University labs and drama schools keep asking us for a realistic robot head that people can sit and talk to. It should stand on a bench and have a soft, lifelike face. It has to nod, tilt and turn, look around, blink, move its brows, smile and shape speech. It should see where its eyes look, hear, and talk back. They want the face only: no ears, hair or neck cover, and the works may show from behind.

Make it life-size, 200 to 250 mm from crown to chin. The whole thing should be at most 400 mm tall and under 3 kg, so one person can carry it. The foot, with its sockets, gets 150 x 250 mm of bench and is bolted down with M5 screws. I want 25° of nod up and down, 15° of tilt and 40° of turn each way, eyes that go 25° sideways and 15° up and down, and a full blink in 0.3 s. The labs have 24 V, 30 A bench supplies, and a computer with USB for picture and sound and CAN for the motors. One press must cut every motor, and the head mustn't come down on anything hard when the power goes. Users clean the skin, so it has to come off and go back on by hand, without tools. It's used indoors, and it must be quiet enough for a conversation.

We'll build about 50 a year. This is a premium product, so how it moves matters more than the last bit of cost. We're a small animatronics workshop: there's money for one mould and no more, and two people put the heads together by hand.

---

## What the face and neck must do

The face needs six drives an eye (two lids, two eye axes, two brow points), five for the lips, four for the mouth corners and one for the jaw: 22. Nod, tilt and turn make 25.

I budget 1.25 kg for the head and 2.4 kg for everything. With the head's centre of mass taken as 100 mm from the neck pivot, the neck holds at most 1.25 x 9.81 x 0.1 = 1.2 N m. Fast moves and people's hands come on top.

## Where the motors go

| Choice | Taken | Alternative | Why it loses |
|---|---|---|---|
| Nod and tilt | two actuators in the foot, cranks and rods to a universal joint | two actuators stacked at the neck | one 3 N m unit would hold 1.2 N m, but a 54 mm drum sits under the jaw and 0.31 kg of motor moves along |
| Turn | above the universal joint | under the foot's drives | both actuators, 113 mm across, would swing too |
| Face drives | 22 micro servos in the head | servos in the foot, pull cables | saves 0.35 kg, but 22 sheaths must bend through the neck and drag differently in each pose |
| Skin | magnets | glue | it could not be taken off for cleaning |

## Two rods that share nod and tilt

The cranks have 20 mm radius and the rods 100 mm between balls. The upper balls sit 26.5 mm ahead of the pivot and 36 mm to each side. Each actuator pushes 3 / 0.02 = 150 N. Together that gives at least 7.5 N m in nod; working against each other, 10 N m in tilt. Both are far above 1.2 N m. The drivers cap each actuator at 1.3 N m, to spare the bearings, and that still leaves 3.2 N m in nod and 4.3 in tilt.

The rods share one stroke, so nod/30 + tilt/20 must stay within 1.

The joint is a steel cross in four 5 x 10 x 4 bearings. A narrow post, 10 mm wide, passes between the cranks; a second plate 24 mm behind it carries the actuators.

## Turning without tearing the cables

A spindle on the head bracket carries two 20 x 32 x 7 bearings. With the head's mass 30 mm off this axis and the neck at 30°, the turn needs 1.25 x 9.81 x 0.03 x 0.5 = 0.18 N m; the servo is rated at 1.1. A pin in a notch stops it at 50°, beyond the 45° in use.

The video cable makes one loose turn round the spindle: 170 mm, of which 141 is needed at the stop. Supply and data leave through a slotted collar, so a finished loom with its plugs can be laid in.

## Eyes, lids and lips

The eyeballs are 28 mm across and 63 mm apart. Each turns on a brass gimbal with a camera behind its pupil. Both lids of an eye swing on one 3 mm pin, and their shells clear the ball by 0.6 mm.

A face servo gives 0.45 N m at its peak, so 45 N on its 10 mm horn. That the fingers, levers and links bear this isn't shown: their weakest sections must be worked out for bending and fatigue before release. Lip fingers travel 3 mm each way and mouth corners 12 mm. The jaw opens 18°, about 85 x sin 18° = 26 mm at the lips.

## A skin that peels off

The silicone is 3.5 mm thick, 1.5 mm over the lids, and held by 35 pairs of magnets. Those in the skin stand out into cups. The cups take the sideways drag, and the magnets only keep the skin seated. Mesh patches anchor the magnets in the silicone. Each upper lid has a pleat that unrolls in a blink, so the brow stays put. The mouth slit ends in round holes with mesh around them.

## What fifty a year asks of the shapes

The single mould goes to the skin, the one piece that can't be made well otherwise.

| Pieces | Material | Process | What it asks |
|---|---|---|---|
| Foot, frames, jaw, lids, levers, fingers, shells (24) | PA12 | sintered | reamed pivots, brass inserts under shoulder screws |
| Post, motor plate, rod arm, stop plate, head plate | aluminium 6061-T6 | laser, then drilled in a jig | flat outlines |
| Cranks, head bracket | aluminium 6061-T6 | milled | few set-ups |
| Cross | stainless steel 303 | milled | threads from four sides |
| Neck yoke | acetal | milled | bearing seats reamed in line |
| Spindle; housing, spacers, sleeves | aluminium 7075-T6; 6061-T6 | turned | round forms |
| Push rods | stainless steel 304 | cut, threaded | M3 ends |
| Eyeballs, irises, teeth | resin | printed | a flat side to print on |
| Gimbals; links | brass; acetal | cut from sheet | constant thickness |
| Skin | silicone | moulded | inserts placed by hand |
| Patches, mouth meshes | polyester fabric | laser | open weave |
| Circuit board | FR4 | four layers, soldered by reflow, sockets by hand | a flat outline with four screw holes |

Actuators, servos, bearings, rod ends, cameras, speaker, microphones and magnets are bought.

## Power, and the one press that cuts it

Rated loads add up to 10.3 A at 24 V, and to 20 A with every drive at its peak: 15 for the head, and no more than the rated 5 for the capped neck. Supply passes a 15 A slow fuse and a relay, which the latching stop button drops. Neck and head then have 7.5 A slow fuses of their own. The inlet is an XT60, picture and sound use USB-C, and CAN a round three-pin socket, so no plug fits the wrong place. A board in the head feeds the face servos at 7.4 V.

There are no brakes. When the head sinks forward or sideways, the lower rod ends land on rubber buffers, from 24° of nod or 17° of tilt. They have 4.4 mm to stop it before the cranks meet lugs on the post. I estimate under 100 N a rod, still to be tested.

## Building and reaching it

Foot with its electrics, neck frame, joint and rods come first, then the turning stage and head plate. Mouth module, rear frame and eye modules are built aside and screwed to the plate; the jaw is hung on the mouth module. Then comes the board, and every axis is swept before the shells and skin go on. For service the skin peels off, and five screws free the face shell.

## Check against the brief

The model that follows still lacks the rear pad, the crank guard, the lead clips, the stronger pleats and the better-cooled converters asked for below. All five hold up its release.

- **Face 200 to 250 mm:** met, 226.
- **Height 400 mm:** met, about 350 in any pose.
- **Mass 3 kg:** met by the 2.4 kg budget; to be weighed.
- **Foot 150 x 250 mm, M5 screws:** met, about 124 x 210 with sockets and fuse caps, with four M5 holes. The cables loop out further, to 80 mm from the middle.
- **Nod 25°, tilt 15°:** met singly, 30° and 20°. Together they shrink: at 15° of tilt, 7.5° of nod is left. Past 24° of downward nod the drives press into the buffers.
- **Turn 40°:** met, 45°.
- **Eyes 25° and 15°:** met, 30° and 20°.
- **Blink 0.3 s:** to be tested. Servo speed alone gives 2 x 37 / 500 = 0.15 s.
- **Brows:** met in travel, 5 mm or more each way; the skin's pull on them must still be worked out.
- **Speech and smile:** the travel is there facing ahead, but the stretched skin's pull on servos and magnets must still be worked out. From 16° of turn on, sooner with a downward nod, the jaw opens less, down to 6° at 40°, so that the chin clears the rods.
- **Seeing, hearing, talking:** met, with two cameras, two microphones and a speaker.
- **Supply and computer:** met. All drives at peak take 20 A, of which the head's 15 A are borne by its slow fuse only for seconds.
- **One press cuts all motors:** met.
- **No hard landing:** to be tested forward and sideways, where the buffers' 4.4 mm must be enough; missed backward. A head that falls with its chin up lands metal on acetal at 32°. At 25° only 18 x (sin 32° - sin 25°) = 1.9 mm is left between stop plate and yoke, so a rubber pad must be let into the yoke, its thickness to be worked out from the fall; it may take some of the 30° of upward nod, but must leave 25°.
- **Skin by hand:** met as to tools, since only magnets and the hems hooked round the lids hold it. How many cleanings the pleats and lid hems outlast is to be tested.
- **Quiet:** to be tested. There is no fan, but there are 22 small gear trains.
- **One mould:** met.
- **Cost:** not costed. Nor are the hours known that two people need for fifty heads a year; they must be worked out.

Weak spots, all still open:

- The neck's actuators are much stronger than its load and its cranks lie open. The controller must halt them when one asks 0.5 N m more than expected. At their full 7 N m, I estimate 34 N m at the end of the tilt, or 34 / 0.007 = 4.9 kN on each turning bearing, and 1.4 kN on the joint's small bearings at full downward nod. Neither are chosen for that: at rest a turning bearing bears about 2.3 kN, and each of the two that share the joint's load about 0.17. So the actuators' own drivers cap the torque at 1.3 N m, even if the controller fails. That leaves 4.9 x 1.3 / 7 = 0.9 kN on a turning bearing and 1.4 / 2 x 1.3 / 7 = 0.13 kN on a small one. Holding the head asks 1.2 x 3 / 7.5 = 0.5 N m of each actuator, and the buffers ask at most 100 x 0.02 x cos 55° = 1.15 N m. Deep in the buffers the cap comes before the 0.5 N m more, so the controller must also halt an actuator that reaches its cap. A fixed guard on the foot must keep fingers out of the cranks, yet clear the rods and the chin, which comes down just ahead of them when the head nods or falls with its mouth open.
- The board's converters are estimated at 123 °C of an allowed 125 with every face servo at its rating in 45 °C air. Two degrees on an estimate is no margin: they need more copper or a heat sink, worked out before release, and an early test.
- The pleats' 0.75 mm walls are the skin's likeliest place to tear. They must be made thicker or backed with mesh, then proved by repeated blinking and peeling.
- Spare lengths of servo lead loop out behind the skin on one side and can snag. Clips on the rear frame must hold them in.

design.py (build123d, millimetres) builds the pieces and their assembly, and ends with product, the parts list, where each made piece names the folder of its shop programs. Its other words: bodies: what moves as one, the first standing still; joins: how the copies of a body hold; joints: a tree, each at 0 in the pose drawn; stops: copies that meet at the end of a range; loops: pins that close a linkage; cables: drawn only; order: each copy with the way it comes from, and how far; show: about six seconds of the product at work; bends: pressed aside as the other moves; yearly: how many are made in a year; spec: the ratings, loads, sizes and flows of such a product; drives: what moves each axis. Part 1 of 4:

FILE: design.py
import functools
import math
from bisect import bisect

from build123d import *


# ---------------------------------------------------------------- the face
# Head frame: the origin lies midway between the eyeball centres, the face looks toward -y.
EYE_X, EYE_R = 31.5, 14
LID_IN, LID_OUT, LID_ROOM, HEM_R = 14.6, 15.8, 15.9, 14.3
SKIN_T, LID_SKIN_T, SHELL_T = 3.5, 1.5, 2
# Control rows of the bare head: z, half width, y of the front, of the widest line and of the back, fullness
HEAD_ROWS = [
    (116, 0, 60, 60, 60, 2.0), (116, 19, 42, 60, 84, 2.0), (106, 41, 17, 60, 114, 2.05), (90, 57, -4, 60, 138, 2.1),
    (67, 68, -17, 60, 151, 2.25), (44, 69, -22, 60, 155, 2.4), (22, 68, -24, 60, 154, 2.6), (2, 67, -18, 59, 150, 2.7),
    (-20, 66, -21, 58, 147, 2.4), (-42, 64, -25, 55, 142, 2.1), (-62, 61, -28, 52, 122, 1.85), (-78, 51, -26, 45, 92, 1.8),
    (-90, 41, -22, 34, 70, 1.9), (-100, 31, -26, 19, 46, 2.05), (-110, 16, -16, 2, 19, 2.1), (-110, 0, -1, -1, -1, 2.0)]
BACK_TAPER = (62, 96, 145, 0.085)  # the sides draw in behind the skin: y where it begins, is deepest and ends; share of the width
# The ridge of the nose: z, height over the bare head, half width, squareness
NOSE_ROWS = [(22, 0, 12, 2), (12, 1, 11, 2), (4, 1.5, 8, 2.2), (-6, 5, 8.5, 2.2), (-16, 8.5, 10, 2), (-26, 12, 10.5, 2.1), (-33, 15.5, 10.5, 2.4),
             (-38, 17, 10.5, 2.7), (-42, 15.5, 10, 2.7), (-46, 11.5, 7.5, 2.4), (-49, 5, 5.5, 2.2), (-51, 1, 5, 2), (-53, 0, 5, 2), (-56, 0, 5, 2)]
WING_AT, WING_SIZE = (8, -40.5), (7.6, 8.5, 7.6)  # wing of the nose: x, z; half width, height, half length
NOSTRIL_AT, NOSTRIL_SIZE, NOSTRIL_SLANT = (6.3, -27, -45), (3.3, 1.7), 0.4
MOUTH_Z, MOUTH_HALF, MOUTH_SLIT, MOUTH_END_R = -69, 23.5, 1.5, 1  # the slit ends in round holes, from which no tear starts
MOUTH_END = MOUTH_HALF - MOUTH_END_R
UPPER_LIP, LOWER_LIP = (7.5, 4.6), (11, 5.2)  # height, fullness
# Soft swellings (+) and hollows (-): x, z, half width, half height, height, slope
SWELLS = [(31, 1, 17, 9.5, -2, 0), (16, -1, 7, 10, -4.5, 0), (32, 16, 20, 8, 1.8, 0.2), (0, 36, 45, 8, -0.7, 0), (38, -24, 16, 13, 2.2, 0.3),
          (36, -13, 14, 6, 1.2, 0), (33, -7.5, 10, 2.4, 0.6, 0), (17, -40, 4.5, 8, -1.6, 0), (26, -52, 8, 11, 1, 0), (25, -68, 4.5, 4.5, -1.6, 0),
          (0, -85.5, 15, 4.2, -2, 0), (0, -97, 15, 8, 1.4, 0), (44, -58, 12, 18, -1.6, 0), (50, -2, 7, 12, 2, 0)]
PHILTRUM = [(0, -58, 2.8, 5, -0.9, 0), (4.8, -58, 2.4, 6, 0.6, 0)]
# Lid margins and brows, seen from the front: x, z
EYE_TOP = [(17.5, -3.2), (21, 0.4), (26, 3.3), (32, 4.3), (38, 3.5), (43, 1.6), (45.5, -0.2)]
EYE_BOTTOM = [(17.5, -3.2), (22, -3.8), (27, -4.6), (33, -5), (39, -4.2), (43, -2.4), (45.5, -0.2)]
BROW_TOP = [(14.5, 12.5), (19, 15), (30, 17.8), (40, 20.6), (47.5, 22), (53, 19.8), (57.5, 16)]
BROW_BOTTOM = [(14.5, 12.5), (16.5, 10.2), (25, 11.8), (35, 14.3), (45, 16.4), (52, 16.6), (57.5, 16)]
# The crease of the upper lid runs in as a pleat, as deep as the eye is open there. A blink unrolls it, and leaves the brow where it is
CREASE_OVER, CREASE_X, CREASE_W = 4.4, (17.5, 45.5), 0.9
PLEAT_SLOPE, PLEAT_T, PLEAT_SECTIONS = 45, 0.75, 9
MESH_FINE, MESH_PLAIN = (1.3, 52), (5, 18)  # step between sections, points a side


def faired(rows, each=24):
    """Close rows on the fair curve (a cubic B-spline) that has these control rows."""
    ends = [[2 * p - q for p, q in zip(rows[i], rows[j])] for i, j in ((0, 1), (-1, -2))]
    rows, out = [ends[0], *rows, ends[1]], []
    for k in range(each * (len(rows) - 3) + 1):
        i = min(k // each, len(rows) - 4)
        t = k / each - i
        w = ((1 - t) ** 3, 3 * t**3 - 6 * t * t + 4, -3 * t**3 + 3 * t * t + 3 * t + 1, t**3)
        out.append([sum(f * v for f, v in zip(w, column)) / 6 for column in zip(*rows[i:i + 4])])
    return sorted(out)


def read(rows, at):
    """The row at a value of its first column."""
    i = min(max(bisect(rows, [at]), 1), len(rows) - 1)
    t = min(max((at - rows[i - 1][0]) / (rows[i][0] - rows[i - 1][0]), 0), 1)
    return [p + (q - p) * t for p, q in zip(rows[i - 1][1:], rows[i][1:])]


HEAD, NOSE, LID_LINE, LOWER_LID_LINE = faired(HEAD_ROWS), faired(NOSE_ROWS), faired(EYE_TOP), faired(EYE_BOTTOM)


@functools.cache
def head_row(z, under):
    """Half width, front, widest line, back and fullness at z, so far under the skin's surface."""
    rows = [(read(HEAD, z + under * math.sin(a)), under * math.cos(a)) for a in (math.radians(d) for d in range(-90, 91, 2))]
    front, back = max(r[1] + s for r, s in rows), min(r[3] - s for r, s in rows)
    _, _, mid, _, n = read(HEAD, z)
    return min(r[0] - s for r, s in rows), front, min(max(mid, front + 0.3 * (back - front)), front + 0.7 * (back - front)), back, n


def blend(a, b, over):
    """The greater of two heights, with a fillet between them."""
    return max(a, b) + max(over - abs(a - b), 0) ** 3 / (6 * over * over)


def swell(x, z, rows):
    return sum(h * math.exp(-((s * x - cx) / w) ** 2 - ((z - cz - slope * (s * x - cx)) / t) ** 2) for cx, cz, w, t, h, slope in rows for s in ((1, -1) if cx else (1,)))


def lip_line(x):
    return MOUTH_Z + 1.3 * (x / MOUTH_HALF) ** 4 - 0.5 * math.exp(-(x / 4) ** 2) + 0.3 * math.exp(-((abs(x) - 8) / 4) ** 2)


def lips(x, z):
    u = abs(x) / MOUTH_HALF
    if u >= 1:
        return 0
    up = z - lip_line(x)
    high, full = UPPER_LIP if up > 0 else LOWER_LIP
    high *= (1 - u**1.7 - 0.12 * math.exp(-(x / 2.5) ** 2)) if up > 0 else (1 - u**2.6)
    t = abs(up) / (high + 0.6)
    roll = 0.35 + 0.65 * math.sin(min(t / (0.8 if up > 0 else 0.55), 1) * math.pi / 2)
    fade = math.exp(-blend(t - 0.9, 0, 0.25) * (high + 0.6) / 5.5) if up > 0 else math.exp(-(max(t - 0.55, 0) / 0.55) ** 2)
    return full * (1 - u * u) ** 1.5 * roll * fade


def face_y(x, y, z, under):
    """Where the features bring a point of the bare head's front; under the skin they are plainer."""
    high, half, square = read(NOSE, z + (0 if not under else -under * (z < -30) * min((-30 - z) / 8, 1)))
    nose = high * math.exp(-(abs(x) / (half - 0.55 * under)) ** square)
    if not under:
        r = ((abs(x) - WING_AT[0]) / WING_SIZE[0]) ** 2 + ((z - WING_AT[1]) / WING_SIZE[2]) ** 2
        wing = WING_SIZE[1] * max(1.25 - r, 0) ** 2 / (0.3 + max(1.25 - r, 0) ** 1.5)
        nose = (nose**3 + wing**3) ** (1 / 3) + lips(x, z) + swell(x, z, PHILTRUM)
    y -= nose + swell(x, z, SWELLS)
    if under:
        return y
    ball, r = LID_ROOM + LID_SKIN_T, math.hypot(abs(x) - EYE_X, z)
    lid = math.sqrt(ball**2 - r * r) if r < 0.85 * ball else ball * 0.527 - (r - 0.85 * ball) * 1.61 - 0.2 * (r - 0.85 * ball) ** 2
    return -blend(-y, lid, 5)


def drawn_in(y):
    begins, deepest, ends, share = BACK_TAPER
    off = (deepest - y) / (deepest - begins) if y < deepest else (y - deepest) / (ends - deepest)
    return 1 - share * math.cos(min(off, 1) * math.pi / 2) ** 2


def head_point(turn, z, under):
    """The point at height z and at an angle from straight ahead (radians)."""
    half, front, mid, back, n = head_row(z, under)
    s, c = math.sin(turn), math.cos(turn)
    n = n if c > 0 else 2.2 + 0.3 / (1 + math.exp(z / 20))
    r = (abs(s) ** n + abs(c) ** n) ** (-1 / n)
    x, y = half * r * s, mid - r * c * (mid - front if c > 0 else back - mid)
    x *= drawn_in(y)
    share = min(max(c, 0) * 2.5, 1) * min((z - HEAD[0][0] - under) / 8, 1)
    return Vector(x, y + (face_y(x, y, z, under) - y) * share * share * (3 - 2 * share), z)


def head_sections(under):
    """Points of level sections from chin to crown, closest together over the features."""
    step, count = MESH_PLAIN if under else MESH_FINE
    turns = [math.pi * (0.27 * u + 0.17 * u**3 + 0.56 * u**9) for u in (k / count for k in range(-count, count))]
    low, high = HEAD[0][0] + under + 0.15, HEAD[-1][0] - under - 0.05
    levels, z = [], low
    while z < high:
        levels.append(z)
        want = step * (1 + 4 / step / (1 + math.exp((42 - z) / 8)))
        z += want / math.sqrt(1 + 12 / (z - low + 0.1) + 36 / (high - z + 0.1))
    levels = [low + (z - low) * (high - low) / (levels[-1] - low) for z in levels]
    return [[head_point(t, z, under) for t in turns] for z in levels]


@functools.cache
def head_body(under=0):
    """The whole head as one solid, so far under the skin's surface."""
    return Solid.make_loft([Wire([Edge.make_spline(p, periodic=True, parameters=list(range(len(p) + 1)))]) for p in head_sections(under)])


def on_face(x, z, under=0):
    """The point of the face's front at x, z."""
    low, high = 0, math.pi / 2
    for _ in range(30):
        low, high = (low, (low + high) / 2) if head_point((low + high) / 2, z, under).X > abs(x) else ((low + high) / 2, high)
    return Vector(x, head_point(low, z, under).Y, z)


# ---------------------------------------------------------------- sizes of the neck (frame of the bench)
CRANK_Z, CRANK_X, CRANK_R, CRANK_SWING = 45, 29.5, 20, (-55, 50)
PIVOT_Z, PIVOT_IN_HEAD, HEAD_LEAN = CRANK_Z + 96, (0, 84, -90), 3
ROD_L, ROD_D, ROD_THREAD, ROD_END_H, ROD_IN = 100, 3, 12, 21, 7
BALL_X, BALL_Y, BALL_D, BALL_HALF = 36, -26.5, 8.5, 5
DRIVE_D, DRIVE_BODY, DRIVE_TAIL_D, DRIVE_TAIL, DRIVE_PCD = 54, 23.5, 42, 22, 49
FLANGE_D, FLANGE_Y, FLANGE_PCD = 37, -15, 27
CRANK_T, CRANK_BOSS, CRANK_EYE, CRANK_NOSE, CRANK_POCKET = 3, 3.5, 4.6, 4, (12.8, 4, 29, 1.2)  # pocket: radius, width, half angle, depth
PLATE_T, PLATE_Y, POST_W, POST_HEAD, POST_TOP = 6.35, 12, 10, 35, CRANK_Z + 78
SPACER_D, SPACER_Z = 7.5, (CRANK_Z - 19, CRANK_Z + 25, CRANK_Z + 68)
FOOT_X, FOOT_BOLT, YOKE_BOLT, YOKE_TAP, YOKE_DRILL = 34, (28.5, 11.5), (12, PLATE_Y + PLATE_T / 2), 8, 9
UNDER_DRILL = 1.5  # from the yoke's tapped holes down to the window of the motor plate
BASE_X, BASE_Y, BASE_T, BASE_HOLES = 58, (-68, 126), 6, (50, -60, 38)
CRADLE_X, CRADLE_TOP = 56, CRANK_Z - 13
# The plates clear the printed cradle by 0.4 a side, and are bolted to two sleeves that are pressed into it
CRADLE_Y, SLEEVE_L, SLEEVE_SEAT = PLATE_Y - 0.4, 2 * PLATE_Y - 0.1, SPACER_D - 0.03
BOX_X, BOX_Y, BOX_R, BOX_WALL, BOX_LID, BOX_PAD, PANEL_Z = 56, 44, 6, 2.5, 4, 4, 16
INLET_Y, VIDEO_X, FUSE_X, CAN_Y, STOP_AT = 103, 1, {"main": 23, "head": -21, "neck": -42}, 58, (-24, 59)
INLET_FLANGE, INLET_BODY, INLET_SCREWS, INLET_PINS, FUSE_L = (34, 16, 2.5), (18.4, 11, 8), 25, (3.6, 12), 28
# The relay's blades point at the blank part of the left wall, with room for insulated 6.3 mm receptacles and for the bend of their wires
RELAY_AT, RELAY, RELAY_TAB = (-2, 66), (23, 26, 15.5), (5, 2)  # its screw; its case; its tab: half length, thickness
RELAY_BLADES, RECEPTACLE_L = (6, 4, 9), 20  # off the middle, from the faces, length
STRIP_AT, STRIP, STRIP_SCREWS = (26.5, 80), (45, 16, 14), 13.5
STRIP_POLES = {"CAN low": -18, "CAN high": -9, "neck": 0, "0 V": 9, "head": 18}
GROMMET_X, GROMMET_Y = 31, 57
RUBBER_GROMMET_HOLE = 12  # hole in the panel
RUBBER_GROMMET_T = 2  # panel thickness
RUBBER_GROMMET_BORE = 8  # bore, for the cable
RUBBER_GROMMET_OD = 16  # flange diameter
RUBBER_GROMMET_F = 2  # flange thickness, each side
RUBBER_GROMMET_H = 6  # height over all
RUBBER_GROMMET_SKIN = 0  # skin that closes the bore at the outer face, 0 if open
CABLE_TIE_BUNDLE, SMALL_TIE_BUNDLE = 9, 6.6  # diameter of the bundle that it is drawn round
CABLE_TIE_W = 2.5  # strap width
CABLE_TIE_T = 1  # strap thickness
CABLE_TIE_HEAD_L = 5  # head length, along the strap
CABLE_TIE_HEAD_W = 4.7  # width over all, across the head or its screw eye
CABLE_TIE_HEAD_H = 3.6  # head height, outward from the bundle
CLIP_D, CLIP_W, CLIP_T, CLIP_BEND, CLIP_HOLE, CLIP_SCREW, CLIP_END = 3, 10, 1.2, 1, 4.4, 9.5, 14.5  # nylon P-clip
CLIP_AT = (-4.5, 13.5)  # where it holds the video cable on the rod arm
CROSS, CROSS_TAP = (12.6, 8.1, 5), 6.5  # half sizes
PIVOT_BEARING, RING_OUT, LUG_R, LUG_T = (5, 10, 4), 0.4, 8, 3.2
BRACKET_TOP, BRACKET_T, BRACKET_X, BRACKET_LEDGE, ARM_BOLT = 20, 4.5, 20.5, 10, (16.75, 15)
BRACKET_Y, YOKE_FOOT, YOKE_T = -(BALL_Y + BALL_HALF) - PLATE_T, POST_TOP - PIVOT_Z, 3
YOKE_SEAT, BRACKET_SEAT = PIVOT_BEARING[1] - 0.03, PIVOT_BEARING[1] - 0.01  # tight in acetal, light in aluminium; the flange and the trunnion screw hold each bearing both ways
# Without power the head falls until the lower rod ends land on two rubber buffers, from 24 degrees of nod or 17 of tilt on:
# 0.37 J is spent in 4.4 mm at under 100 N a rod. Behind them each crank meets a lug of the post's foot, 30 degrees short of dead centre
BUFFER, BUFFER_STUD, BUFFER_X, BUFFER_TOP, BUFFER_INSERT = (15, 15), 10, 16, 27, (5, 8)
CRANK_LUG = (-4, 6)  # along the crank's flank, from where it leaves the nose
# With the chin up, the stop plate lands on an anvil of the yoke: the sooner, the more the head is tilted, so no crank rises past 65 degrees
PITCH_STOP, ROLL_STOP, YAW_STOP, STOP_EDGE, STOP_HALF, ANVIL_X, LEDGE_CUTTER = 32, 22, 50, -1, 14, 8.3, 9.525
YOKE_CHEEK, BRACKET_LUG = [(half + RING_OUT, half + RING_OUT + LUG_T) for half in (CROSS[1], CROSS[0])]
YOKE_FLOOR = -round(BRACKET_LUG[1] * math.sin(math.radians(ROLL_STOP)) + LUG_R * math.cos(math.radians(ROLL_STOP)), 1)  # a lug of the bracket lands on it
# ---------------------------------------------------------------- sizes inside the head (head frame)
DECK_Z, DECK_T = -37, 3.04
DECK_TOP = DECK_Z + DECK_T
ANVIL_TOP = -round((BRACKET_Y + DECK_T) * math.sin(math.radians(PITCH_STOP)) - STOP_EDGE * math.cos(math.radians(PITCH_STOP)), 1)
YAW_Y, YAW_BEARING, SPINDLE_PCD, HOUSING_PCD, DOG_PCD = PIVOT_IN_HEAD[1], (20, 32, 7), 18, 41, 12
SPINDLE_FOOT = PIVOT_IN_HEAD[2] + BRACKET_TOP
SPINDLE_SEAT, SPINDLE_L = DECK_Z - 2 * YAW_BEARING[2] - SPINDLE_FOOT, 36
STOP_PIN, STOP_PIN_Z, STOP_PIN_IN, SKIRT, NOTCH = (4, 16), 14, 9, 7.5, 5
DOWEL, DOWEL_IN, FRAME_BOLT_ANGLES = (3, 8), 5, (205, 335)
YAW_EARS, YAW_EAR_HOLES = 17, [(x, y) for x in (-5, 5) for y in (-14, 34)]
SERVO_L, SERVO_W, SERVO_NOSE, SERVO_DOWN, SERVO_EAR, SERVO_HOLES = 23, 10, 5, 12, 2, (7.5, -20.5)
HORN_FACE, HORN_T, HORN_R, LONG_HORN_R = 12, 3, 10, 16
PIN_D, PIN_PLAY, PIVOT_THREAD, FORMED_D, PILOT_22, PILOT_29 = 3, 0.04, 3.8, 1.6, 1.7, 2.3
INSERT, INSERT_BOSS = (3, 4), 6.4  # each shoulder screw in nylon seats on a brass insert M2
LINK_T, LINK_W, HUB_T, SHAKE, EYE_SHAKE, RIB_T, RIB_BOSS = 2, 6, 4.5, 0.25, 0.15, 4, 1.5
HUB_SHOULDER, GIMBAL_T, GIMBAL_TAP, GIMBAL_DRILL = HUB_T + 2 * SHAKE, 4.76, 4.8, 6.2
LONG_LINK, SHORT_LINK, CORNER_LINK = 36, 24, 20
RIB_X, RIB_Y, STACK_Y, STACK_Z, STACK_STEP = 17.5, (26, 69), 38, -21, 14
INNER_FACE, OUTER_FACE = RIB_X - HORN_FACE, EYE_X + GIMBAL_T / 2
EYE_RIB, STEM_FACE = (RIB_X, OUTER_FACE - HORN_FACE), EYE_X - HUB_SHOULDER / 2
EYE_HOLLOW, EYE_BACK, EYE_POLE, IRIS_D, IRIS_SEAT, PUPIL_D, CAMERA = 12.4, 2.5, 10.6, 12, -11.9, 3.6, (5.5, 4.6)
PITCH_PIN, YAW_BALL, SMALL_BALL, SOCKET_H, POLE_PIN = (3.2, 7.2), (8.4, 1.5), (4.8, 2.5), 11, (2.5, 2)
LID_SPAN, LID_WEB = {"upper": (21, 75), "lower": (-66, -24)}, {"upper": 46, "lower": -49}
LID_NOTCH = (5, 8)  # wide open, the upper lid's rear edge clears the cup of the lowered outer brow: from so far outside the eye's centre, degrees deep
LID_LEVER, LID_ANCHOR = {"upper": 105, "lower": -95}, {"upper": 30, "lower": -49}
# Both lids turn on one pin, which a fork holds at both ends: the upper one on two knuckles, the lower one on a long hub between them
LID_PIN, LID_FORK, LID_HUB, LID_ARM = (3, 16), [(0.4, 2.85), (14.2, 17.1)], (INNER_FACE, 11.5), (4.2, 7, 9.5)
LID_SEAT, LID_CUP = {"upper": LID_IN, "lower": 15.3}, 1  # the upper lid's magnet lies flush in the shell, under the crease; the lower one's in a cup
LID_BORE = LID_PIN[0] + 0.03  # the stock oversize reamer, since the bought pin has no play of its own
BROW_PIVOT, BROW_ARM, BROW_AT = (14, 24), {"inner": 21, "outer": 15}, {"inner": (19, 15), "outer": (45, 20)}
EYE_FOOT, SHELL_SCREWS, SHELL_PAD = [(45, 31), (45, 56)], [(65.5, 21), (65.5, -22)], 53
LIP_PLATE, LIP_SERVOS = 3, [(-24, -26, 1), (10, -38, -1), (24, -26, -1)]  # x, z, the way horn and case point
LIP_GUIDE, LIP_TRAVEL, UPPER_LIP_AT = -49.5, 3, [(-11.5, -64), (0, -63.5), (11.5, -64)]
CHIN_PLATE, CHIN_SERVO, CHIN_GUIDE, LOWER_LIP_AT, CHIN_SCREW = 14, (7, -90), -79, (10, -76.5), (25, -87)
CHIN_SEAT, FINGER, FINGER_ARM, HEAD_POCKET = CHIN_PLATE + RIB_T - 0.6, (9, 5), (5, 4.6), 5.2  # finger and its arm: width, thickness
FINGER_ROOM, POCKET_R = 0.5, 1  # round each lower finger in its pocket of the chin; radius at the pocket's floor
CORNER_RIB, CORNER_PUSH, CORNER_LIFT, CORNER_AT = 20, (47, -51), (26, -48.5), (33, -68)
CORNER_FACE = CORNER_RIB + RIB_T + HORN_FACE
BLADE_NOSE, BLADE_FREE = 14, 9.5  # the corner arm's blade keeps so far behind the pin of the link, which leans over it; its free length from the heel
MOUTH_SCREWS, MOUTH_FLOOR, SPEAKER_AT, SPEAKER = [(8.5, 22), (12, 55)], -61.5, (0, 25, -60.2), (28, 5)
UPPER_TEETH_SCREW, LOWER_TEETH_SCREWS, LOWER_GUM, BITE = (19, 7), (-8.5, -3.5), -77, (1.5, 3)
JAW_PIVOT, JAW_PIN, JAW_SERVO, JAW_FACE = (58, -42), (91.7, -51.4), (95.5, -22), 46
# Lever, rami, cheeks and chin bear the stall of the jaw's servo, 2.1 N m with the mouth wide open
JAW_T, JAW_HUB_R, JAW_FILLET, RAMUS_FOOT, RAMUS_HEEL, CHEEK_Y = 3.5, 4.5, 20, [(26, -73), (41, -73)], (64, -56), 5.5
JAW_SIDE = [(-40, -90), (-4, -90), (4, -83), (19, -80), (24, -76.5), (29, -70), (44, -70), (40, -76), (24, -91.5), (4, -112), (-40, -112)]  # y, z
# What the corner arm and the head of its link screw sweep: out to x, and the outline in y and z
CORNER_ROOM = [(38.7, [(-8, -85.3), (8, -85.3), (16, -81.1), (26, -79.3), (31, -77.1), (46, -72), (46, -60), (-8, -60)]), (40.6, [(16, -79.6), (26.5, -78.4), (31, -74), (34, -71.5), (46, -70.5), (46, -60), (16, -60)])]
CHEEK_REAR = [(28, 23), (34, 28), (41, 41), (41, 50)]  # x, y: the cheeks keep off the neck rods
CHIN_BRACKET = [(12.5, -100.5), (28.5, -90), (28.5, -83), (15, -67)]  # x, z
FRAME_T, FRAME_SCREW, HARNESS_HOLE, HATCH, LINER_T = 3, (26.5, 119), (21, 109, 10), (39, 22, 18), 1.2  # hatch: y, width, length
HARNESS_SLOT, TIE_POST, TIE_Z = 3, (HATCH[0] + HATCH[2] / 2 + 1.6, 3.2), -43  # post: y, diameter
BOARD_OUTLINE, BOARD_Z, BOARD_T = [(46, 71), (46, 119), (27, 138)], 16, 1.6
BOARD_HOLES = [(x * s, y) for x, y in ((35.5, 75.5), (32, 124)) for s in (-1, 1)]
POST_BRACE = [(y, -2) for y in (79, RIB_Y[1] + 1)]  # y, z: the ribs of the inner frame rise beside the board's front posts, and carry them
CORE_D, PAIR_D, COAX_D, WIRE_D, BUNDLE_D, POWER_D, MAIN_D, VIDEO_D, TAPE_D = 1, 0.8, 1, 1.3, 1.6, 1.8, 2.6, 3, 10
SOCKET_PITCH, SOCKET_ROWS, LANE = 5.6, (77.5, 88.7), 2.3
LOOP_Z, LOOP_CORNERS = -62, [(34, -38), (27, 28), (26, 92), (26, 152), (28, 208)]  # the video cable's turn round the yaw spindle: radius, degrees
CRANIUM_SCREW, CROWN_SCREW, MIC_AT, MIC = (12, 128, -26), (0, 56, 106.5), (70, -6), (6, 2.7)
SKIN_RIM = [(53, 130), (53, -62), (42, -76), (25, -92), (6, -114)]  # y, z; under the jaw it keeps off the rod ends
# Each magnet of the skin stands out of it into a cup: the cup takes the drag of the skin, the magnets only keep it seated.
# Its inner end is glued to a patch of mesh, which the silicone runs through
SHELL_RIM, MAGNET_PROUD, CUP_PLAY, PATCH_T, LID_PAD = 64, 1.8, 0.3, 0.5, {"upper": 6.5, "lower": 9}
MAGNETS = {"Magnet": (4, 2), "Corner magnet": (6, 2), "Lid magnet": (4, 1), "Skin magnet": (4, 3), "Corner skin magnet": (6, 3), "Lid skin magnet": (4, 1.5),
           "Upper lid magnet": (3, 0.5), "Upper lid skin magnet": (3, 1)}
PATCHES = {"Patch": 10, "Small patch": 7, "Upper lid patch": 5}
HOLDS = {"plain": ("Magnet", "Skin magnet", "Patch"), "small": ("Magnet", "Skin magnet", "Small patch"), "corner": ("Corner magnet", "Corner skin magnet", "Patch"),
         "lower": ("Lid magnet", "Lid skin magnet", "Small patch"), "upper": ("Upper lid magnet", "Upper lid skin magnet", "Upper lid patch")}
# A horseshoe of mesh round each end of the mouth bears the pull of the jaw. In the mould its legs are tacked to two pins of the core
MOUTH_MESH, MESH_PIN_D = (3.8, 11, 5), 1.5  # width inside and outside, length of the legs
SHELL_ANCHORS = [(0, 100), (0, 72), (0, 46), (0, 24)] + [(s * t, z) for t, z in ((72, 98), (78, 68), (80, 38), (78, 2), (78, -36), (36, -25)) for s in (-1, 1)]  # degrees round, z
JAW_ANCHORS = [(s * t, z) for t, z in ((25, -94.5), (62, -93)) for s in (-1, 1)]

X, Y, Z = Vector(1, 0, 0), Vector(0, 1, 0), Vector(0, 0, 1)
CUT = Mode.SUBTRACT
UP = (Align.CENTER, Align.CENTER, Align.MIN)
SIDES = {"left": -1, "right": 1}  # as the viewer sees them


# ---------------------------------------------------------------- features that many pieces share
def spot(origin, z_dir, x_dir=None):
    return Location(Plane(origin, x_dir=x_dir, z_dir=z_dir))


def block(x, y, z, mode=Mode.ADD):
    """A box between two values each of x, y and z."""
    with Locations(tuple((a + b) / 2 for a, b in (x, y, z))):
        Box(*(abs(b - a) for a, b in (x, y, z)), mode=mode)


def peg(start, way, length, d, mode=Mode.ADD):
    """A round boss, or a flat-bottomed hole."""
    with Locations(spot(start, way)):
        Cylinder(d / 2, length, align=UP, mode=mode)


def bore(start, way, length, d, lead=0.3):
    """A hole with a lead-in at its mouth."""
    peg(start, way, length, d, CUT)
    with Locations(spot(start, way)):
        Cone(d / 2 + lead, d / 2, lead, align=UP, mode=CUT)


def strut(a, b, d):
    peg(a, Vector(b) - Vector(a), (Vector(b) - Vector(a)).length, d)


def lever(plane, points, width, thick):
    """A round-ended bar through points of the plane."""
    with BuildSketch(plane) as outline:
        for a, b in zip(points, points[1:]):
            a, b = Vector(a), Vector(b)
            with Locations((a + b) / 2):
                SlotCenterToCenter((b - a).length, width, rotation=math.degrees(math.atan2(b.Y - a.Y, b.X - a.X)))
    extrude(outline.sketch, thick, dir=plane.z_dir)


def side_cut(points, mode, x=(-100, 100)):
    """A prism across the head, from an outline in y and z."""
    with BuildSketch(Plane.YZ.offset(x[0])) as outline:
        Polygon(*points, align=None)
    extrude(outline.sketch, x[1] - x[0], dir=X, mode=mode)


def polar(r, degrees):
    return r * math.cos(math.radians(degrees)), r * math.sin(math.radians(degrees))


def ring_of(d, count, first=0):
    return [polar(d / 2, first + 360 * k / count) for k in range(count)]


def mirrored(part):
    with BuildPart() as other:
        add(part)
        mirror(about=Plane.YZ, mode=Mode.REPLACE)
    return other.part


def servo_spot(seat, out, tail):
    """Where a face servo stands: its axis meets the seat of its ears, its output looks out, its long end lies toward tail."""
    return spot(seat, out, -Vector(tail))


def servo_seat(place):
    """Window and two bossed pilot holes for a face servo."""
    deep = RIB_T + RIB_BOSS
    with Locations(*[place * Pos(x, 0, -deep) for x in SERVO_HOLES]):
        Cylinder(2.5, deep - 1, align=UP)
    with Locations(place * Pos(SERVO_NOSE - SERVO_L / 2, 0, -deep / 2)):
        Box(SERVO_L + 0.4, SERVO_W + 0.4, deep, mode=CUT)
    with Locations(place * Pos(SERVO_NOSE - SERVO_L / 2, 0, 0)):
        Wedge(SERVO_L + 0.4, 0.4, SERVO_W + 0.4, -0.4, -0.4, SERVO_L + 0.8, SERVO_W + 0.8, rotation=(90, 0, 0), align=(Align.CENTER, Align.MAX, Align.CENTER), mode=CUT)
    with Locations(*[place * Pos(x, 0, -6) for x in SERVO_HOLES]):
        Cylinder(PILOT_22 / 2, 6, align=UP, mode=CUT)


def anchor(turn, z):
    """A spot on the skin's inside, looking outward."""
    t, at = math.radians(turn), lambda t, z: head_point(t, z, SKIN_T)
    return spot(at(t, z), (at(t + 0.02, z) - at(t - 0.02, z)).cross(at(t, z + 1) - at(t, z - 1)).normalized()) * Pos(0, 0, -MAGNET_PROUD)


def front_anchor(x, z):
    at = lambda x, z: on_face(x, z, SKIN_T)
    return spot(at(x, z), (at(x + 1.5, z) - at(x - 1.5, z)).cross(at(x, z + 1.5) - at(x, z - 1.5)).normalized()) * Pos(0, 0, -MAGNET_PROUD)


def lid_way(degrees):
    """From the eye's centre, so far above straight ahead."""
    return Vector(0, -math.cos(math.radians(degrees)), math.sin(math.radians(degrees)))


def lid_anchor(side, which):
    way = lid_way(LID_ANCHOR[which])
    return spot(X * side * EYE_X + way * (LID_SEAT[which] + MAGNETS[HOLDS[which][0]][1]), way)


def z_of(place):
    return (place * Pos(0, 0, 1)).position - place.position


def behind(place, depth):
    return (place * Pos(0, 0, -depth)).position


def magnet_pocket(*places, kind="Magnet"):
    d, high = MAGNETS[kind]
    with Locations(*[place * Pos(0, 0, -high) for place in places]):
        Cylinder((d + CUP_PLAY) / 2, high + 3, align=UP, mode=CUT)


def insert_hole(at, way):
    peg(at, way, INSERT[1] + 1, INSERT[0], CUT)


def magnet_tip(place, kind="Magnet"):
    """The cup at the end of a lever that holds the skin."""
    d, high = MAGNETS[kind]
    with Locations(place * Pos(0, 0, -high - 0.9)):
        Cylinder((d + CUP_PLAY) / 2 + 1, high + 0.9 + MAGNET_PROUD - 0.25, align=UP)
    magnet_pocket(place, kind=kind)


def skin_anchors():
    """Each magnet and patch that is cast into the skin: its spot and its size."""
    spots = {"plain": [anchor(*a) for a in SHELL_ANCHORS + JAW_ANCHORS], "small": [front_anchor(*a) for a in UPPER_LIP_AT + both_sides([LOWER_LIP_AT, *BROW_AT.values()])],
             "corner": [front_anchor(*a) for a in both_sides([CORNER_AT])]} | {which: [lid_anchor(side, which) for side in (-1, 1)] for which in LID_ANCHOR}
    magnets = [(place, MAGNETS[HOLDS[kind][1]], HOLDS[kind][2]) for kind in spots for place in spots[kind]]
    return [(place, size) for place, size, _ in magnets] + [(place * Pos(0, 0, size[1]), (PATCHES[patch], PATCH_T)) for place, size, patch in magnets]


# ---------------------------------------------------------------- base and neck
def grommet_spots():
    return [spot((BOX_X, GROMMET_Y, PANEL_Z), X, Z), spot((GROMMET_X, GROMMET_Y, CRADLE_TOP), Z, -Y)]


def panel_spots():
    """Where the parts of the box stand, each looking the way its screws or its plug come from."""
    back, ceiling = lambda x: spot((x, BASE_Y[1], PANEL_Z), Y, X), CRADLE_TOP - BOX_LID - BOX_PAD
    return {"inlet": spot((BOX_X, INLET_Y, PANEL_Z), X, -Y), "video": back(VIDEO_X), "can": spot((-BOX_X, CAN_Y, PANEL_Z), -X, Y),
            "relay": spot((*RELAY_AT, ceiling), -Z, -Y), "strip": spot((*STRIP_AT, ceiling), -Z, -X)} | {name: back(x) for name, x in FUSE_X.items()}


def box_screws():
    """The mouths of the pilot holes for inlet, relay and terminal strip."""
    at = panel_spots()
    return {"inlet": [at["inlet"] * Pos(side * INLET_SCREWS / 2, 0, 0) for side in (-1, 1)], "relay": [at["relay"]], "strip": [at["strip"] * Pos(side * STRIP_SCREWS, 0, 0) for side in (-1, 1)]}


def make_base():
    at, seat = panel_spots(), BUFFER_TOP - BUFFER[1]
    with BuildPart() as base:
        with BuildSketch():
            with Locations((0, sum(BASE_Y) / 2)):
                RectangleRounded(2 * BASE_X, BASE_Y[1] - BASE_Y[0], 8)
        extrude(amount=BASE_T)
        chamfer(base.edges().group_by(Axis.Z)[-1], 1)
        with BuildSketch(Plane.XZ):  # cradle under the actuators
            with Locations((0, CRADLE_TOP / 2)):
                RectangleRounded(2 * CRADLE_X, CRADLE_TOP, 2)
            with Locations((-CRANK_X, CRANK_Z), (CRANK_X, CRANK_Z)):
                Circle(DRIVE_D / 2 + 0.4, mode=CUT)
            with Locations((0, CRADLE_TOP)):
                Rectangle(CRANK_X, 2 * (CRADLE_TOP - SPACER_Z[0] + 5), mode=CUT)
        extrude(amount=CRADLE_Y, both=True)
        chamfer([edge for y in (0, -1) for edge in base.faces().filter_by(Axis.Y).filter_by_position(Axis.Y, -PLATE_Y, PLATE_Y).sort_by(Axis.Y)[y].edges() if edge.center().Z > BASE_T + 1], 0.6)
        for side in (-1, 1):
            bore((side * FOOT_BOLT[0], -CRADLE_Y, FOOT_BOLT[1]), Y, 2 * CRADLE_Y, SLEEVE_SEAT)
            peg((side * BUFFER_X, BALL_Y, 0), Z, seat, BUFFER[0])  # seats of the buffers
            peg((side * BUFFER_X, BALL_Y, seat), -Z, seat, BUFFER_INSERT[0], CUT)
        for wall, high, mode in ((0, CRADLE_TOP, Mode.ADD), (BOX_WALL, CRADLE_TOP - BOX_LID, CUT)):  # box for sockets, fuses, relay, terminals and stop button
            with BuildSketch():
                with Locations((0, (BOX_Y + BASE_Y[1]) / 2)):
                    RectangleRounded(2 * (BOX_X - wall), BASE_Y[1] - BOX_Y - 2 * wall, BOX_R - wall)
            extrude(amount=high, mode=mode)
        with Locations(at["strip"] * Pos(0, 0, -BOX_PAD)):
            Box(*STRIP[:2], BOX_PAD, align=UP)
        with Locations(at["relay"] * Pos(-RELAY[0] / 2, 0, -BOX_PAD)):
            Box(RELAY[0] + 2 * RELAY_TAB[0], 2 * RELAY_TAB[0], BOX_PAD, align=UP)
        for place in box_screws()["inlet"]:
            peg(place.position, -z_of(place), 7, 6)
        with Locations(at["inlet"]):
            Box(INLET_BODY[0] + 0.4, INLET_BODY[1] + 0.4, 2 * INLET_BODY[2], mode=CUT)
        for place in sum(box_screws().values(), []):
            peg(place.position, -z_of(place), BOX_LID + BOX_PAD, PILOT_29, CUT)
        for name, d in (("video", 16.2), ("can", 12.2), *((name, 12.2) for name in FUSE_X)):
            bore(at[name].position, -z_of(at[name]), BOX_WALL, d)
        bore((*STOP_AT, CRADLE_TOP), -Z, BOX_LID, 16.2)
        for place in grommet_spots():  # ways for the leads
            peg(place.position, -z_of(place), RUBBER_GROMMET_T, RUBBER_GROMMET_HOLE, CUT)
            peg(behind(place, RUBBER_GROMMET_T), -z_of(place), BOX_LID, RUBBER_GROMMET_OD + 2, CUT)
        with Locations(*[(side * BASE_HOLES[0], y, BASE_T) for side in (-1, 1) for y in BASE_HOLES[1:]]):
            Hole(5.5 / 2, BASE_T)  # M5 to the bench
    return base.part


def both_halves(points):
    return points + [(-x, z) for x, z in reversed(points)]


def crank_lug():
    """The ends of the face that a crank's flank lands on."""
    facing = 180 - CRANK_SWING[0] + crank_flank()
    touch = Vector(CRANK_X, CRANK_Z) + Vector(polar(CRANK_R, 180 - CRANK_SWING[0])) + Vector(polar(CRANK_NOSE, facing))
    return [tuple(touch + Vector(polar(along, facing + 90)))[:2] for along in reversed(CRANK_LUG)]


def post_outline():
    with BuildSketch() as outline:
        Polygon(*both_halves([(FOOT_X, BASE_T), (FOOT_X, CRANK_Z - 28), *crank_lug(), (POST_W / 2, CRANK_Z - 17), (POST_W / 2, POST_TOP - 13), (POST_HEAD / 2 - 2, POST_TOP - 7),
                              (POST_HEAD / 2, POST_TOP - 3), (POST_HEAD / 2, POST_TOP)]), align=None)
        fillet(outline.vertices().filter_by_position(Axis.Y, BASE_T + 1, POST_TOP - 5), 3)
    return outline.sketch


def yoke_holes():
    for side in (-1, 1):
        peg((side * YOKE_BOLT[0], POST_TOP, PLATE_T / 2), -Y, YOKE_TAP, 3, CUT)  # M3
        peg((side * YOKE_BOLT[0], POST_TOP, PLATE_T / 2), -Y, YOKE_DRILL, 2.5, CUT)


def make_post():
    """Lies flat: y is the height, z runs from its back to its front."""
    outline = post_outline()
    with BuildPart() as post:
        extrude(outline, PLATE_T, dir=Z)
        with Locations(*[(0, z, PLATE_T) for z in SPACER_Z]):
            Hole(4 / 2)  # M4
        with Locations(*[(side * FOOT_BOLT[0], FOOT_BOLT[1], PLATE_T) for side in (-1, 1)]):
            Hole(4.5 / 2)
        yoke_holes()
    return post.part


def drive_bolts():
    return [(side * CRANK_X + x, CRANK_Z + z) for side in (-1, 1) for x, z in ring_of(DRIVE_PCD, 4, 45)]


def motor_plate_outline():
    top, lintel = CRANK_Z + DRIVE_D / 2 + 1.5, POST_TOP - YOKE_DRILL - UNDER_DRILL
    with BuildSketch() as outline:
        with Locations((0, CRANK_Z)):
            SlotCenterToCenter(2 * CRANK_X, 2 * (top - CRANK_Z))
        Polygon(*both_halves([(FOOT_X, BASE_T), (FOOT_X, CRANK_Z), (24.5, top), (POST_HEAD / 2, POST_TOP - 8), (POST_HEAD / 2, POST_TOP)]), align=None)
        with BuildSketch(mode=CUT) as window:
            Polygon(*both_halves([(19, top), (12, lintel), (5, lintel), (5, SPACER_Z[2] - 5)]), align=None)
            fillet(window.vertices(), 2)
        with Locations((-CRANK_X, CRANK_Z), (CRANK_X, CRANK_Z)):
            Circle(DRIVE_TAIL_D / 2 + 0.2, mode=CUT)
    return outline.sketch


def make_motor_plate():
    outline = motor_plate_outline()
    with BuildPart() as plate:
        extrude(outline, PLATE_T, dir=Z)
        with Locations(*[(0, z, PLATE_T) for z in SPACER_Z]):
            Hole(4.2 / 2)
        with Locations(*[(*at, PLATE_T) for at in drive_bolts()]):
            Hole(3.2 / 2)
        with Locations(*[(side * FOOT_BOLT[0], FOOT_BOLT[1], PLATE_T) for side in (-1, 1)]):
            Hole(4 / 2)  # M4
        yoke_holes()
    return plate.part


def turned(profile):
    """A solid of revolution about z from (radius, z) corners."""
    with BuildSketch(Plane.XZ) as section:
        Polygon(*profile, align=None)
    revolve(section.sketch, Axis.Z)


def distance_tube(length):
    with BuildPart() as spacer:
        Cylinder(SPACER_D / 2, length, align=UP)
        chamfer(spacer.edges().filter_by(GeomType.CIRCLE), 0.3)
        Hole(4.2 / 2)
    return spacer.part


def make_spacer():
    return distance_tube(2 * PLATE_Y)


def make_foot_sleeve():
    return distance_tube(SLEEVE_L)


def make_actuator_case():
    """z = 0 is the shoulder that bears on the motor plate; the output looks along +z."""
    with BuildPart() as case:
        turned([(0, -DRIVE_TAIL), (DRIVE_TAIL_D / 2 - 1, -DRIVE_TAIL), (DRIVE_TAIL_D / 2, 1 - DRIVE_TAIL), (DRIVE_TAIL_D / 2, 0), (DRIVE_D / 2, 0), (DRIVE_D / 2, DRIVE_BODY - 5.4),
                (DRIVE_D / 2 - 0.3, DRIVE_BODY - 5.2), (DRIVE_D / 2, DRIVE_BODY - 5), (DRIVE_D / 2, DRIVE_BODY - 0.8), (DRIVE_D / 2 - 0.8, DRIVE_BODY), (FLANGE_D / 2 + 0.05, DRIVE_BODY), (FLANGE_D / 2 + 0.05, DRIVE_BODY - 5), (0, DRIVE_BODY - 5)])
        for x, y in ring_of(DRIVE_PCD, 4, 45):
            peg((x, y, 0), Z, 7, 3, CUT)  # M3
        for x, y in ring_of(DRIVE_PCD, 3, 90):
            peg((x, y, DRIVE_BODY), -Z, 2, 4, CUT)
            peg((x, y, DRIVE_BODY), -Z, 11, 2, CUT)  # M2
        for side in (-1, 1):  # keyed sockets for supply and CAN
            block((side * (DRIVE_TAIL_D / 2 - 4), side * DRIVE_TAIL_D / 2), (-6, 6), (-18, -12), CUT)
    return case.part


def make_actuator_output():
    """z = 0 is the face that takes the crank."""
    deep = PLATE_Y - FLANGE_Y - DRIVE_BODY + 4.9
    with BuildPart() as flange:
        turned([(0, -deep), (FLANGE_D / 2, -deep), (FLANGE_D / 2, -0.4), (FLANGE_D / 2 - 0.4, 0), (4, 0), (4, -1), (2.4, -1), (2.4, -7), (0, -7)])
        with BuildSketch():
            with PolarLocations(12, 6, 30):
                Trapezoid(9, 10, 78, rotation=90)
            fillet(vertices(), 2.4)
        extrude(amount=-1.5, mode=CUT)
        for x, y in ring_of(FLANGE_PCD, 6):
            peg((x, y, 0), -Z, 6.5, 3, CUT)  # M3
    return flange.part


def crank_bolts():
    return [polar(FLANGE_PCD / 2, a) for a in (-60, 60)]


def crank_flank():
    """The angle between the crank's radius and the way its flank faces."""
    x, y = crank_bolts()[1]
    return 90 - math.degrees(math.atan2(y, CRANK_R - x) + math.asin((CRANK_EYE - CRANK_NOSE) / math.hypot(y, CRANK_R - x)))


def crank_outline():
    (x, y), eye, nose, normal = crank_bolts()[1], CRANK_EYE, CRANK_NOSE, crank_flank()
    out = lambda centre, r, a: Vector(centre) + Vector(polar(r, a))
    with BuildSketch() as outline:
        with BuildLine():
            inside = FLANGE_PCD / 2 - eye
            ThreePointArc(polar(inside, -60), (inside, 0), polar(inside, 60))
            ThreePointArc(out((CRANK_R, 0), nose, -normal), (CRANK_R + nose, 0), out((CRANK_R, 0), nose, normal))
            for way in (-1, 1):
                ThreePointArc(polar(inside, way * 60), out((x, way * y), eye, way * 150), out((x, way * y), eye, way * normal))
                Line(out((x, way * y), eye, way * normal), out((CRANK_R, 0), nose, way * normal))
        make_face()
    return outline.sketch


def crank_pocket():
    radius, wide, half, _ = CRANK_POCKET
    with BuildSketch() as pocket:
        SlotArc(Edge.make_three_point_arc(polar(radius, -half), (radius, 0), polar(radius, half)), wide)
    return pocket.sketch


def make_crank():
    outline, pocket = crank_outline(), crank_pocket()
    with BuildPart() as crank:
        extrude(outline, CRANK_T, dir=Z)
        peg((CRANK_R, 0, 0), Z, FLANGE_Y - BALL_Y - BALL_HALF, 2 * CRANK_BOSS)
        extrude(Pos(0, 0, CRANK_T) * pocket, CRANK_POCKET[3], dir=-Z, mode=CUT)
        with Locations(*[(*at, CRANK_T) for at in crank_bolts()]):
            CounterSinkHole(3.4 / 2, 6.8 / 2, counter_sink_angle=90)
        with Locations((CRANK_R, 0, 0)):
            Hole(3 / 2)  # M3
    return crank.part


def make_push_rod():
    with BuildPart() as rod:
        Cylinder(ROD_D / 2, ROD_L - 2 * (ROD_END_H - ROD_IN), align=UP)  # M3 at both ends
        chamfer(rod.edges().filter_by(GeomType.CIRCLE), 0.3)
    return rod.part

def make_rod_end():
    """The ball's bore runs along z, the shank along x."""
    with BuildPart() as end:
        Cylinder(6, 3.6)
        fillet(end.edges().filter_by(GeomType.CIRCLE), 0.6)
        with Locations(spot((4.5, 0, 0), X)):
            Cone(1.7, 3.1, 3.5, align=UP)
        peg((8, 0, 0), X, ROD_END_H - 8, 6.2)
        with BuildSketch(Plane.YZ.offset(ROD_END_H)):
            RegularPolygon(3.5, 6, major_radius=False)
        extrude(amount=-3)
        peg((ROD_END_H, 0, 0), -X, 10, 3, CUT)  # M3
        Sphere(BALL_D / 2 + 0.03, mode=CUT)
    return end.part


def joint_ball(d, half, neck, hole):
    with BuildPart() as ball:
        Sphere(d / 2)
        Cylinder(neck / 2, 2 * half)
        Hole(hole / 2)
    return ball.part


def make_rod_end_ball():
    return joint_ball(BALL_D, BALL_HALF, 4.2, 3.05)  # long necks for 35 degrees of tilt


def yoke_outline():
    radius, shoulder = LUG_R + 0.5, Vector(POST_HEAD / 2, YOKE_FOOT + 10)
    apex = radius / math.sin(math.atan2(shoulder.Y, shoulder.X) + math.acos(radius / shoulder.length))
    with BuildSketch() as outline:
        Polygon((0, apex), *both_halves([(-shoulder.X, shoulder.Y), (-shoulder.X, YOKE_FOOT)]), align=None)
        fillet(outline.vertices().sort_by(Axis.Y)[-1], radius)
    return outline.sketch


def yoke_bolts():
    return [(i * YOKE_BOLT[0], j * YOKE_BOLT[1]) for i in (-1, 1) for j in (-1, 1)]


def make_neck_yoke():
    """The origin is the pivot of the neck."""
    outline, half = yoke_outline(), PLATE_Y + PLATE_T
    with BuildPart() as yoke:
        extrude(Plane.XZ * outline, half, both=True)
        block((-half, half), (-YOKE_CHEEK[0], YOKE_CHEEK[0]), (YOKE_FLOOR, half), CUT)
        block((-half, half), (-YOKE_CHEEK[1], -half), (YOKE_FOOT + YOKE_T, half), CUT)
        block((-half, half), (YOKE_CHEEK[1], half), (ANVIL_TOP, half), CUT)
        with BuildSketch(Plane.XY.offset(YOKE_FOOT + YOKE_T)):  # the rear screws lie on both sides of the anvil
            with Locations(*both_sides([(ANVIL_X + half / 2, YOKE_CHEEK[1] + LEDGE_CUTTER / 2)])):
                SlotOverall(half, LEDGE_CUTTER)
        extrude(amount=half, mode=CUT)
        for side in (-1, 1):
            bore(Y * side * YOKE_CHEEK[1], -Y * side, LUG_T, YOKE_SEAT)
        with Locations(*[(x, y, YOKE_FOOT + YOKE_T) for x, y in yoke_bolts()]):
            Hole(3.4 / 2, YOKE_T)
    return yoke.part


def cross_outline():
    with BuildSketch() as outline:
        Rectangle(2 * CROSS[0], 2 * CROSS[1])
        chamfer(outline.vertices(), 3)
    return outline.sketch


def make_cross():
    outline = cross_outline()
    with BuildPart() as cross:
        extrude(outline, CROSS[2], both=True)
        for way, half in ((X, CROSS[0]), (Y, CROSS[1])):
            peg(-way * half, way, 2 * half, 2.5, CUT)
            for side in (-1, 1):
                peg(way * side * half, -way * side, CROSS_TAP, 3, CUT)  # M3
    return cross.part


def bracket_outline():
    with BuildSketch() as outline:
        Polygon(*both_halves([(LUG_R, 0), (LUG_R, BRACKET_LEDGE), (BRACKET_Y, BRACKET_LEDGE), (BRACKET_Y, BRACKET_TOP)]), align=None)
        fillet(outline.vertices().group_by(Axis.Y)[1].filter_by_position(Axis.X, -LUG_R - 1, LUG_R + 1), 6)
        Circle(LUG_R)
    return outline.sketch


def make_head_bracket():
    """The origin is the pivot of the neck."""
    outline, under, across = bracket_outline(), BRACKET_TOP - BRACKET_T, (-BRACKET_Y, BRACKET_Y)
    with BuildPart() as bracket:
        extrude(Plane.YZ * outline, BRACKET_X, both=True)
        block((-BRACKET_LUG[0], BRACKET_LUG[0]), across, (-LUG_R, under), CUT)
        for side in (-1, 1):
            block((side * BRACKET_LUG[1], side * BRACKET_X), across, (-LUG_R, BRACKET_LEDGE), CUT)
            bore(X * side * BRACKET_LUG[1], -X * side, LUG_T, BRACKET_SEAT)
            peg((side * ARM_BOLT[0], -BRACKET_Y, ARM_BOLT[1]), Y, 2 * BRACKET_Y, 3.3, CUT)
            for end in (-1, 1):
                peg((side * ARM_BOLT[0], end * BRACKET_Y, ARM_BOLT[1]), -Y * end, 10.5, 4, CUT)  # M4
        bore((0, 0, BRACKET_TOP), -Z, BRACKET_T, 10.03)
        with Locations(*[spot((x, y, under), -Z) for x, y in ring_of(SPINDLE_PCD, 4, 45)]):
            CounterSinkHole(3.4 / 2, 6.8 / 2, BRACKET_T, 90)
    return bracket.part


def stop_outline(*side):
    """A plate that stands astride the trunnion screw."""
    with BuildSketch() as outline:
        Polygon(*both_halves([(1, STOP_EDGE), (STOP_HALF, STOP_EDGE), *side, (BRACKET_X + 1, BRACKET_LEDGE), (BRACKET_X + 1, BRACKET_TOP)]), align=None)
        fillet(outline.vertices().filter_by_position(Axis.Y, BRACKET_LEDGE - 1, BRACKET_TOP + 1), 3)
        SlotCenterToCenter(2, 11, rotation=90, mode=CUT)
        Rectangle(11, 10, align=(Align.CENTER, Align.MAX), mode=CUT)
    return outline.sketch


def rod_arm_outline():
    eye = 4.2
    bar = stop_outline((BALL_X, -eye), (BALL_X, eye), (BRACKET_X + 5, eye + 1))
    with BuildSketch() as outline:
        add(bar)
        with Locations((-BALL_X, 0), (BALL_X, 0)):
            Circle(eye)
    return outline.sketch


def stop_plate_outline():
    return stop_outline()


def make_rod_arm():
    outline = rod_arm_outline()
    with BuildPart() as arm:
        extrude(outline, PLATE_T, dir=Z)
        for side in (-1, 1):
            peg((side * ARM_BOLT[0], ARM_BOLT[1], 0), Z, PLATE_T, 4.2, CUT)
            peg((side * BALL_X, 0, 0), Z, PLATE_T, 3, CUT)  # M3
        peg((CLIP_AT[0] + CLIP_SCREW, CLIP_AT[1], 0), Z, PLATE_T, 4, CUT)  # M4
    return arm.part


def make_stop_plate():
    outline = stop_plate_outline()
    with BuildPart() as plate:
        extrude(outline, DECK_T, dir=Z)
        for side in (-1, 1):
            peg((side * ARM_BOLT[0], ARM_BOLT[1], 0), Z, DECK_T, 4.5, CUT)
    return plate.part


def spindle_profile():
    r, groove = YAW_BEARING[0] / 2, SPINDLE_SEAT + 2 * YAW_BEARING[2]
    return [(0, -2.5), (4.6, -2.5), (5, -2.1), (5, 0), (12.5, 0), (12.5, 10), (11.5, 11), (11.5, SPINDLE_SEAT), (r, SPINDLE_SEAT), (r, groove), (r - 0.5, groove), (r - 0.5, groove + 1.3),
            (r, groove + 1.3), (r, SPINDLE_L - 0.5), (r - 0.5, SPINDLE_L), (0, SPINDLE_L)]  # groove to DIN 471


def make_yaw_spindle():
    with BuildPart() as spindle:
        turned(spindle_profile())
        for x, y in ring_of(SPINDLE_PCD, 4, 45):
            peg((x, y, 0), Z, 7, 3, CUT)  # M3
            peg((x, y, 0), Z, 9, 2.5, CUT)
        for x, y in ring_of(DOG_PCD, 2):
            peg((x, y, SPINDLE_L), -Z, 7, 2.97, CUT)
        neck = spindle_profile()[7][0]
        peg((0, neck, STOP_PIN_Z), -Y, STOP_PIN_IN + 0.5, STOP_PIN[0] - 0.03, CUT)
    return spindle.part


def housing_profile():
    r, deep = YAW_BEARING[1] / 2, 2 * YAW_BEARING[2]
    return [(r + 0.4, 0), (r, -0.4), (r, -deep), (r - 1.5, -deep), (r - 1.5, -deep - SKIRT), (r + 2, -deep - SKIRT), (r + 2.5, 0.5 - deep - SKIRT), (r + 2.5, -6), (24, -6), (24, 0)]


def housing_holes():
    """For the screws of the head plate, for those of the inner frame, and for the dowels."""
    return ring_of(HOUSING_PCD, 4, 45), [polar(HOUSING_PCD / 2, a) for a in FRAME_BOLT_ANGLES], ring_of(HOUSING_PCD, 2)


def make_yaw_housing():
    plate_bolts, frame_bolts, dowels = housing_holes()
    with BuildPart() as housing:
        turned(housing_profile())
        for x, y in plate_bolts + frame_bolts:
            peg((x, y, 0), -Z, 6, 3, CUT)  # M3
        for x, y in dowels:
            peg((x, y, 0), -Z, 6, DOWEL[0] - 0.03, CUT)
        apex = Vector(0, -STOP_PIN[0] / 2 / math.sin(math.radians(YAW_STOP)))
        with BuildSketch(Plane.XY.offset(-2 * YAW_BEARING[2] - SKIRT)):  # notch for the stop pin
            Polygon(apex, *[apex + Vector(polar(40, 90 + way * YAW_STOP)) for way in (-1, 0, 1)], align=None)
        extrude(amount=NOTCH, dir=Z, mode=CUT)
    return housing.part


def make_yaw_servo_case():
    """z = 0 is the face of its horn; the case stands over it."""
    with BuildPart() as case:
        block((-10, 10), (-10, 30), (6, 44))
        fillet(case.edges().filter_by(Axis.Z), 1)
        block((-9.5, 9.5), (-17, 37), (YAW_EARS, YAW_EARS + 2.5))
        peg((0, 0, 4.2), Z, 2, 13)
        peg((0, 0, 4.2), Z, 5, 6.06, CUT)
        with Locations(*[(x, y, YAW_EARS + 2.5) for x, y in YAW_EAR_HOLES]):
            Hole(4.2 / 2, 2.5)  # the case floats here and centres on the pins before it is screwed down
    return case.part


def make_yaw_servo_output():
    with BuildPart() as horn:
        Cylinder(9.5, 4, align=UP)
        peg((0, 0, 4), Z, 5, 6)
        for x, y in ring_of(DOG_PCD, 2):
            bore((x, y, 0), Z, 4, 3.04)
    return horn.part


# ---------------------------------------------------------------- frames of the head
def both_sides(points):
    return [(side * x, y) for x, y in points for side in (-1, 1)]


PLATE_BOLTS, FRAME_BOLTS, PLATE_DOWELS = [[(x, YAW_Y + y) for x, y in holes] for holes in housing_holes()]


def hatch_outline(extra):
    """The way for the leads of the mouth."""
    return Pos(0, HATCH[0]) * RectangleRounded(HATCH[1] + 2 * extra, HATCH[2] + 2 * extra, 4 + extra)


def head_plate_outline():
    hatch = hatch_outline(LINER_T + 0.3)
    with BuildSketch() as outline:
        Polygon(*both_halves([(22, 17), (31, 25.5), (51, 25.5), (51, 69), (40, 74), (40, 108), (27, 127)]), align=None)
        fillet(outline.vertices(), 4)
        with Locations((0, YAW_Y)):
            Circle(YAW_BEARING[1] / 2 - 1.3, mode=CUT)  # its edge holds the upper bearing down
        add(hatch, mode=CUT)
        with Locations(HARNESS_HOLE[:2]):
            Circle(HARNESS_HOLE[2] / 2 + LINER_T + 0.3, mode=CUT)
            Rectangle(HARNESS_SLOT + 1, 30, align=(Align.CENTER, Align.MIN), mode=CUT)
    return outline.sketch


def eye_frame_pegs():
    return [(x - 14, y) for x, y in EYE_FOOT]


def head_plate_holes():
    """Centre, diameter and whether it is tapped."""
    plain = [(at, 3.2, False) for at in PLATE_BOLTS + FRAME_BOLTS + both_sides(MOUTH_SCREWS + eye_frame_pegs())] + [(at, DOWEL[0] + 0.1, False) for at in PLATE_DOWELS]
    return plain + [(at, 3, True) for at in both_sides(EYE_FOOT + [FRAME_SCREW])]


def make_head_plate():
    outline = head_plate_outline()
    with BuildPart() as plate:
        extrude(outline, DECK_T, dir=Z)
        for at, d, _ in head_plate_holes():
            peg((*at, 0), Z, DECK_T, d, CUT)
    return plate.part


JAW_SEAT = servo_spot((JAW_FACE - HORN_FACE, *JAW_SERVO), X, -Y)
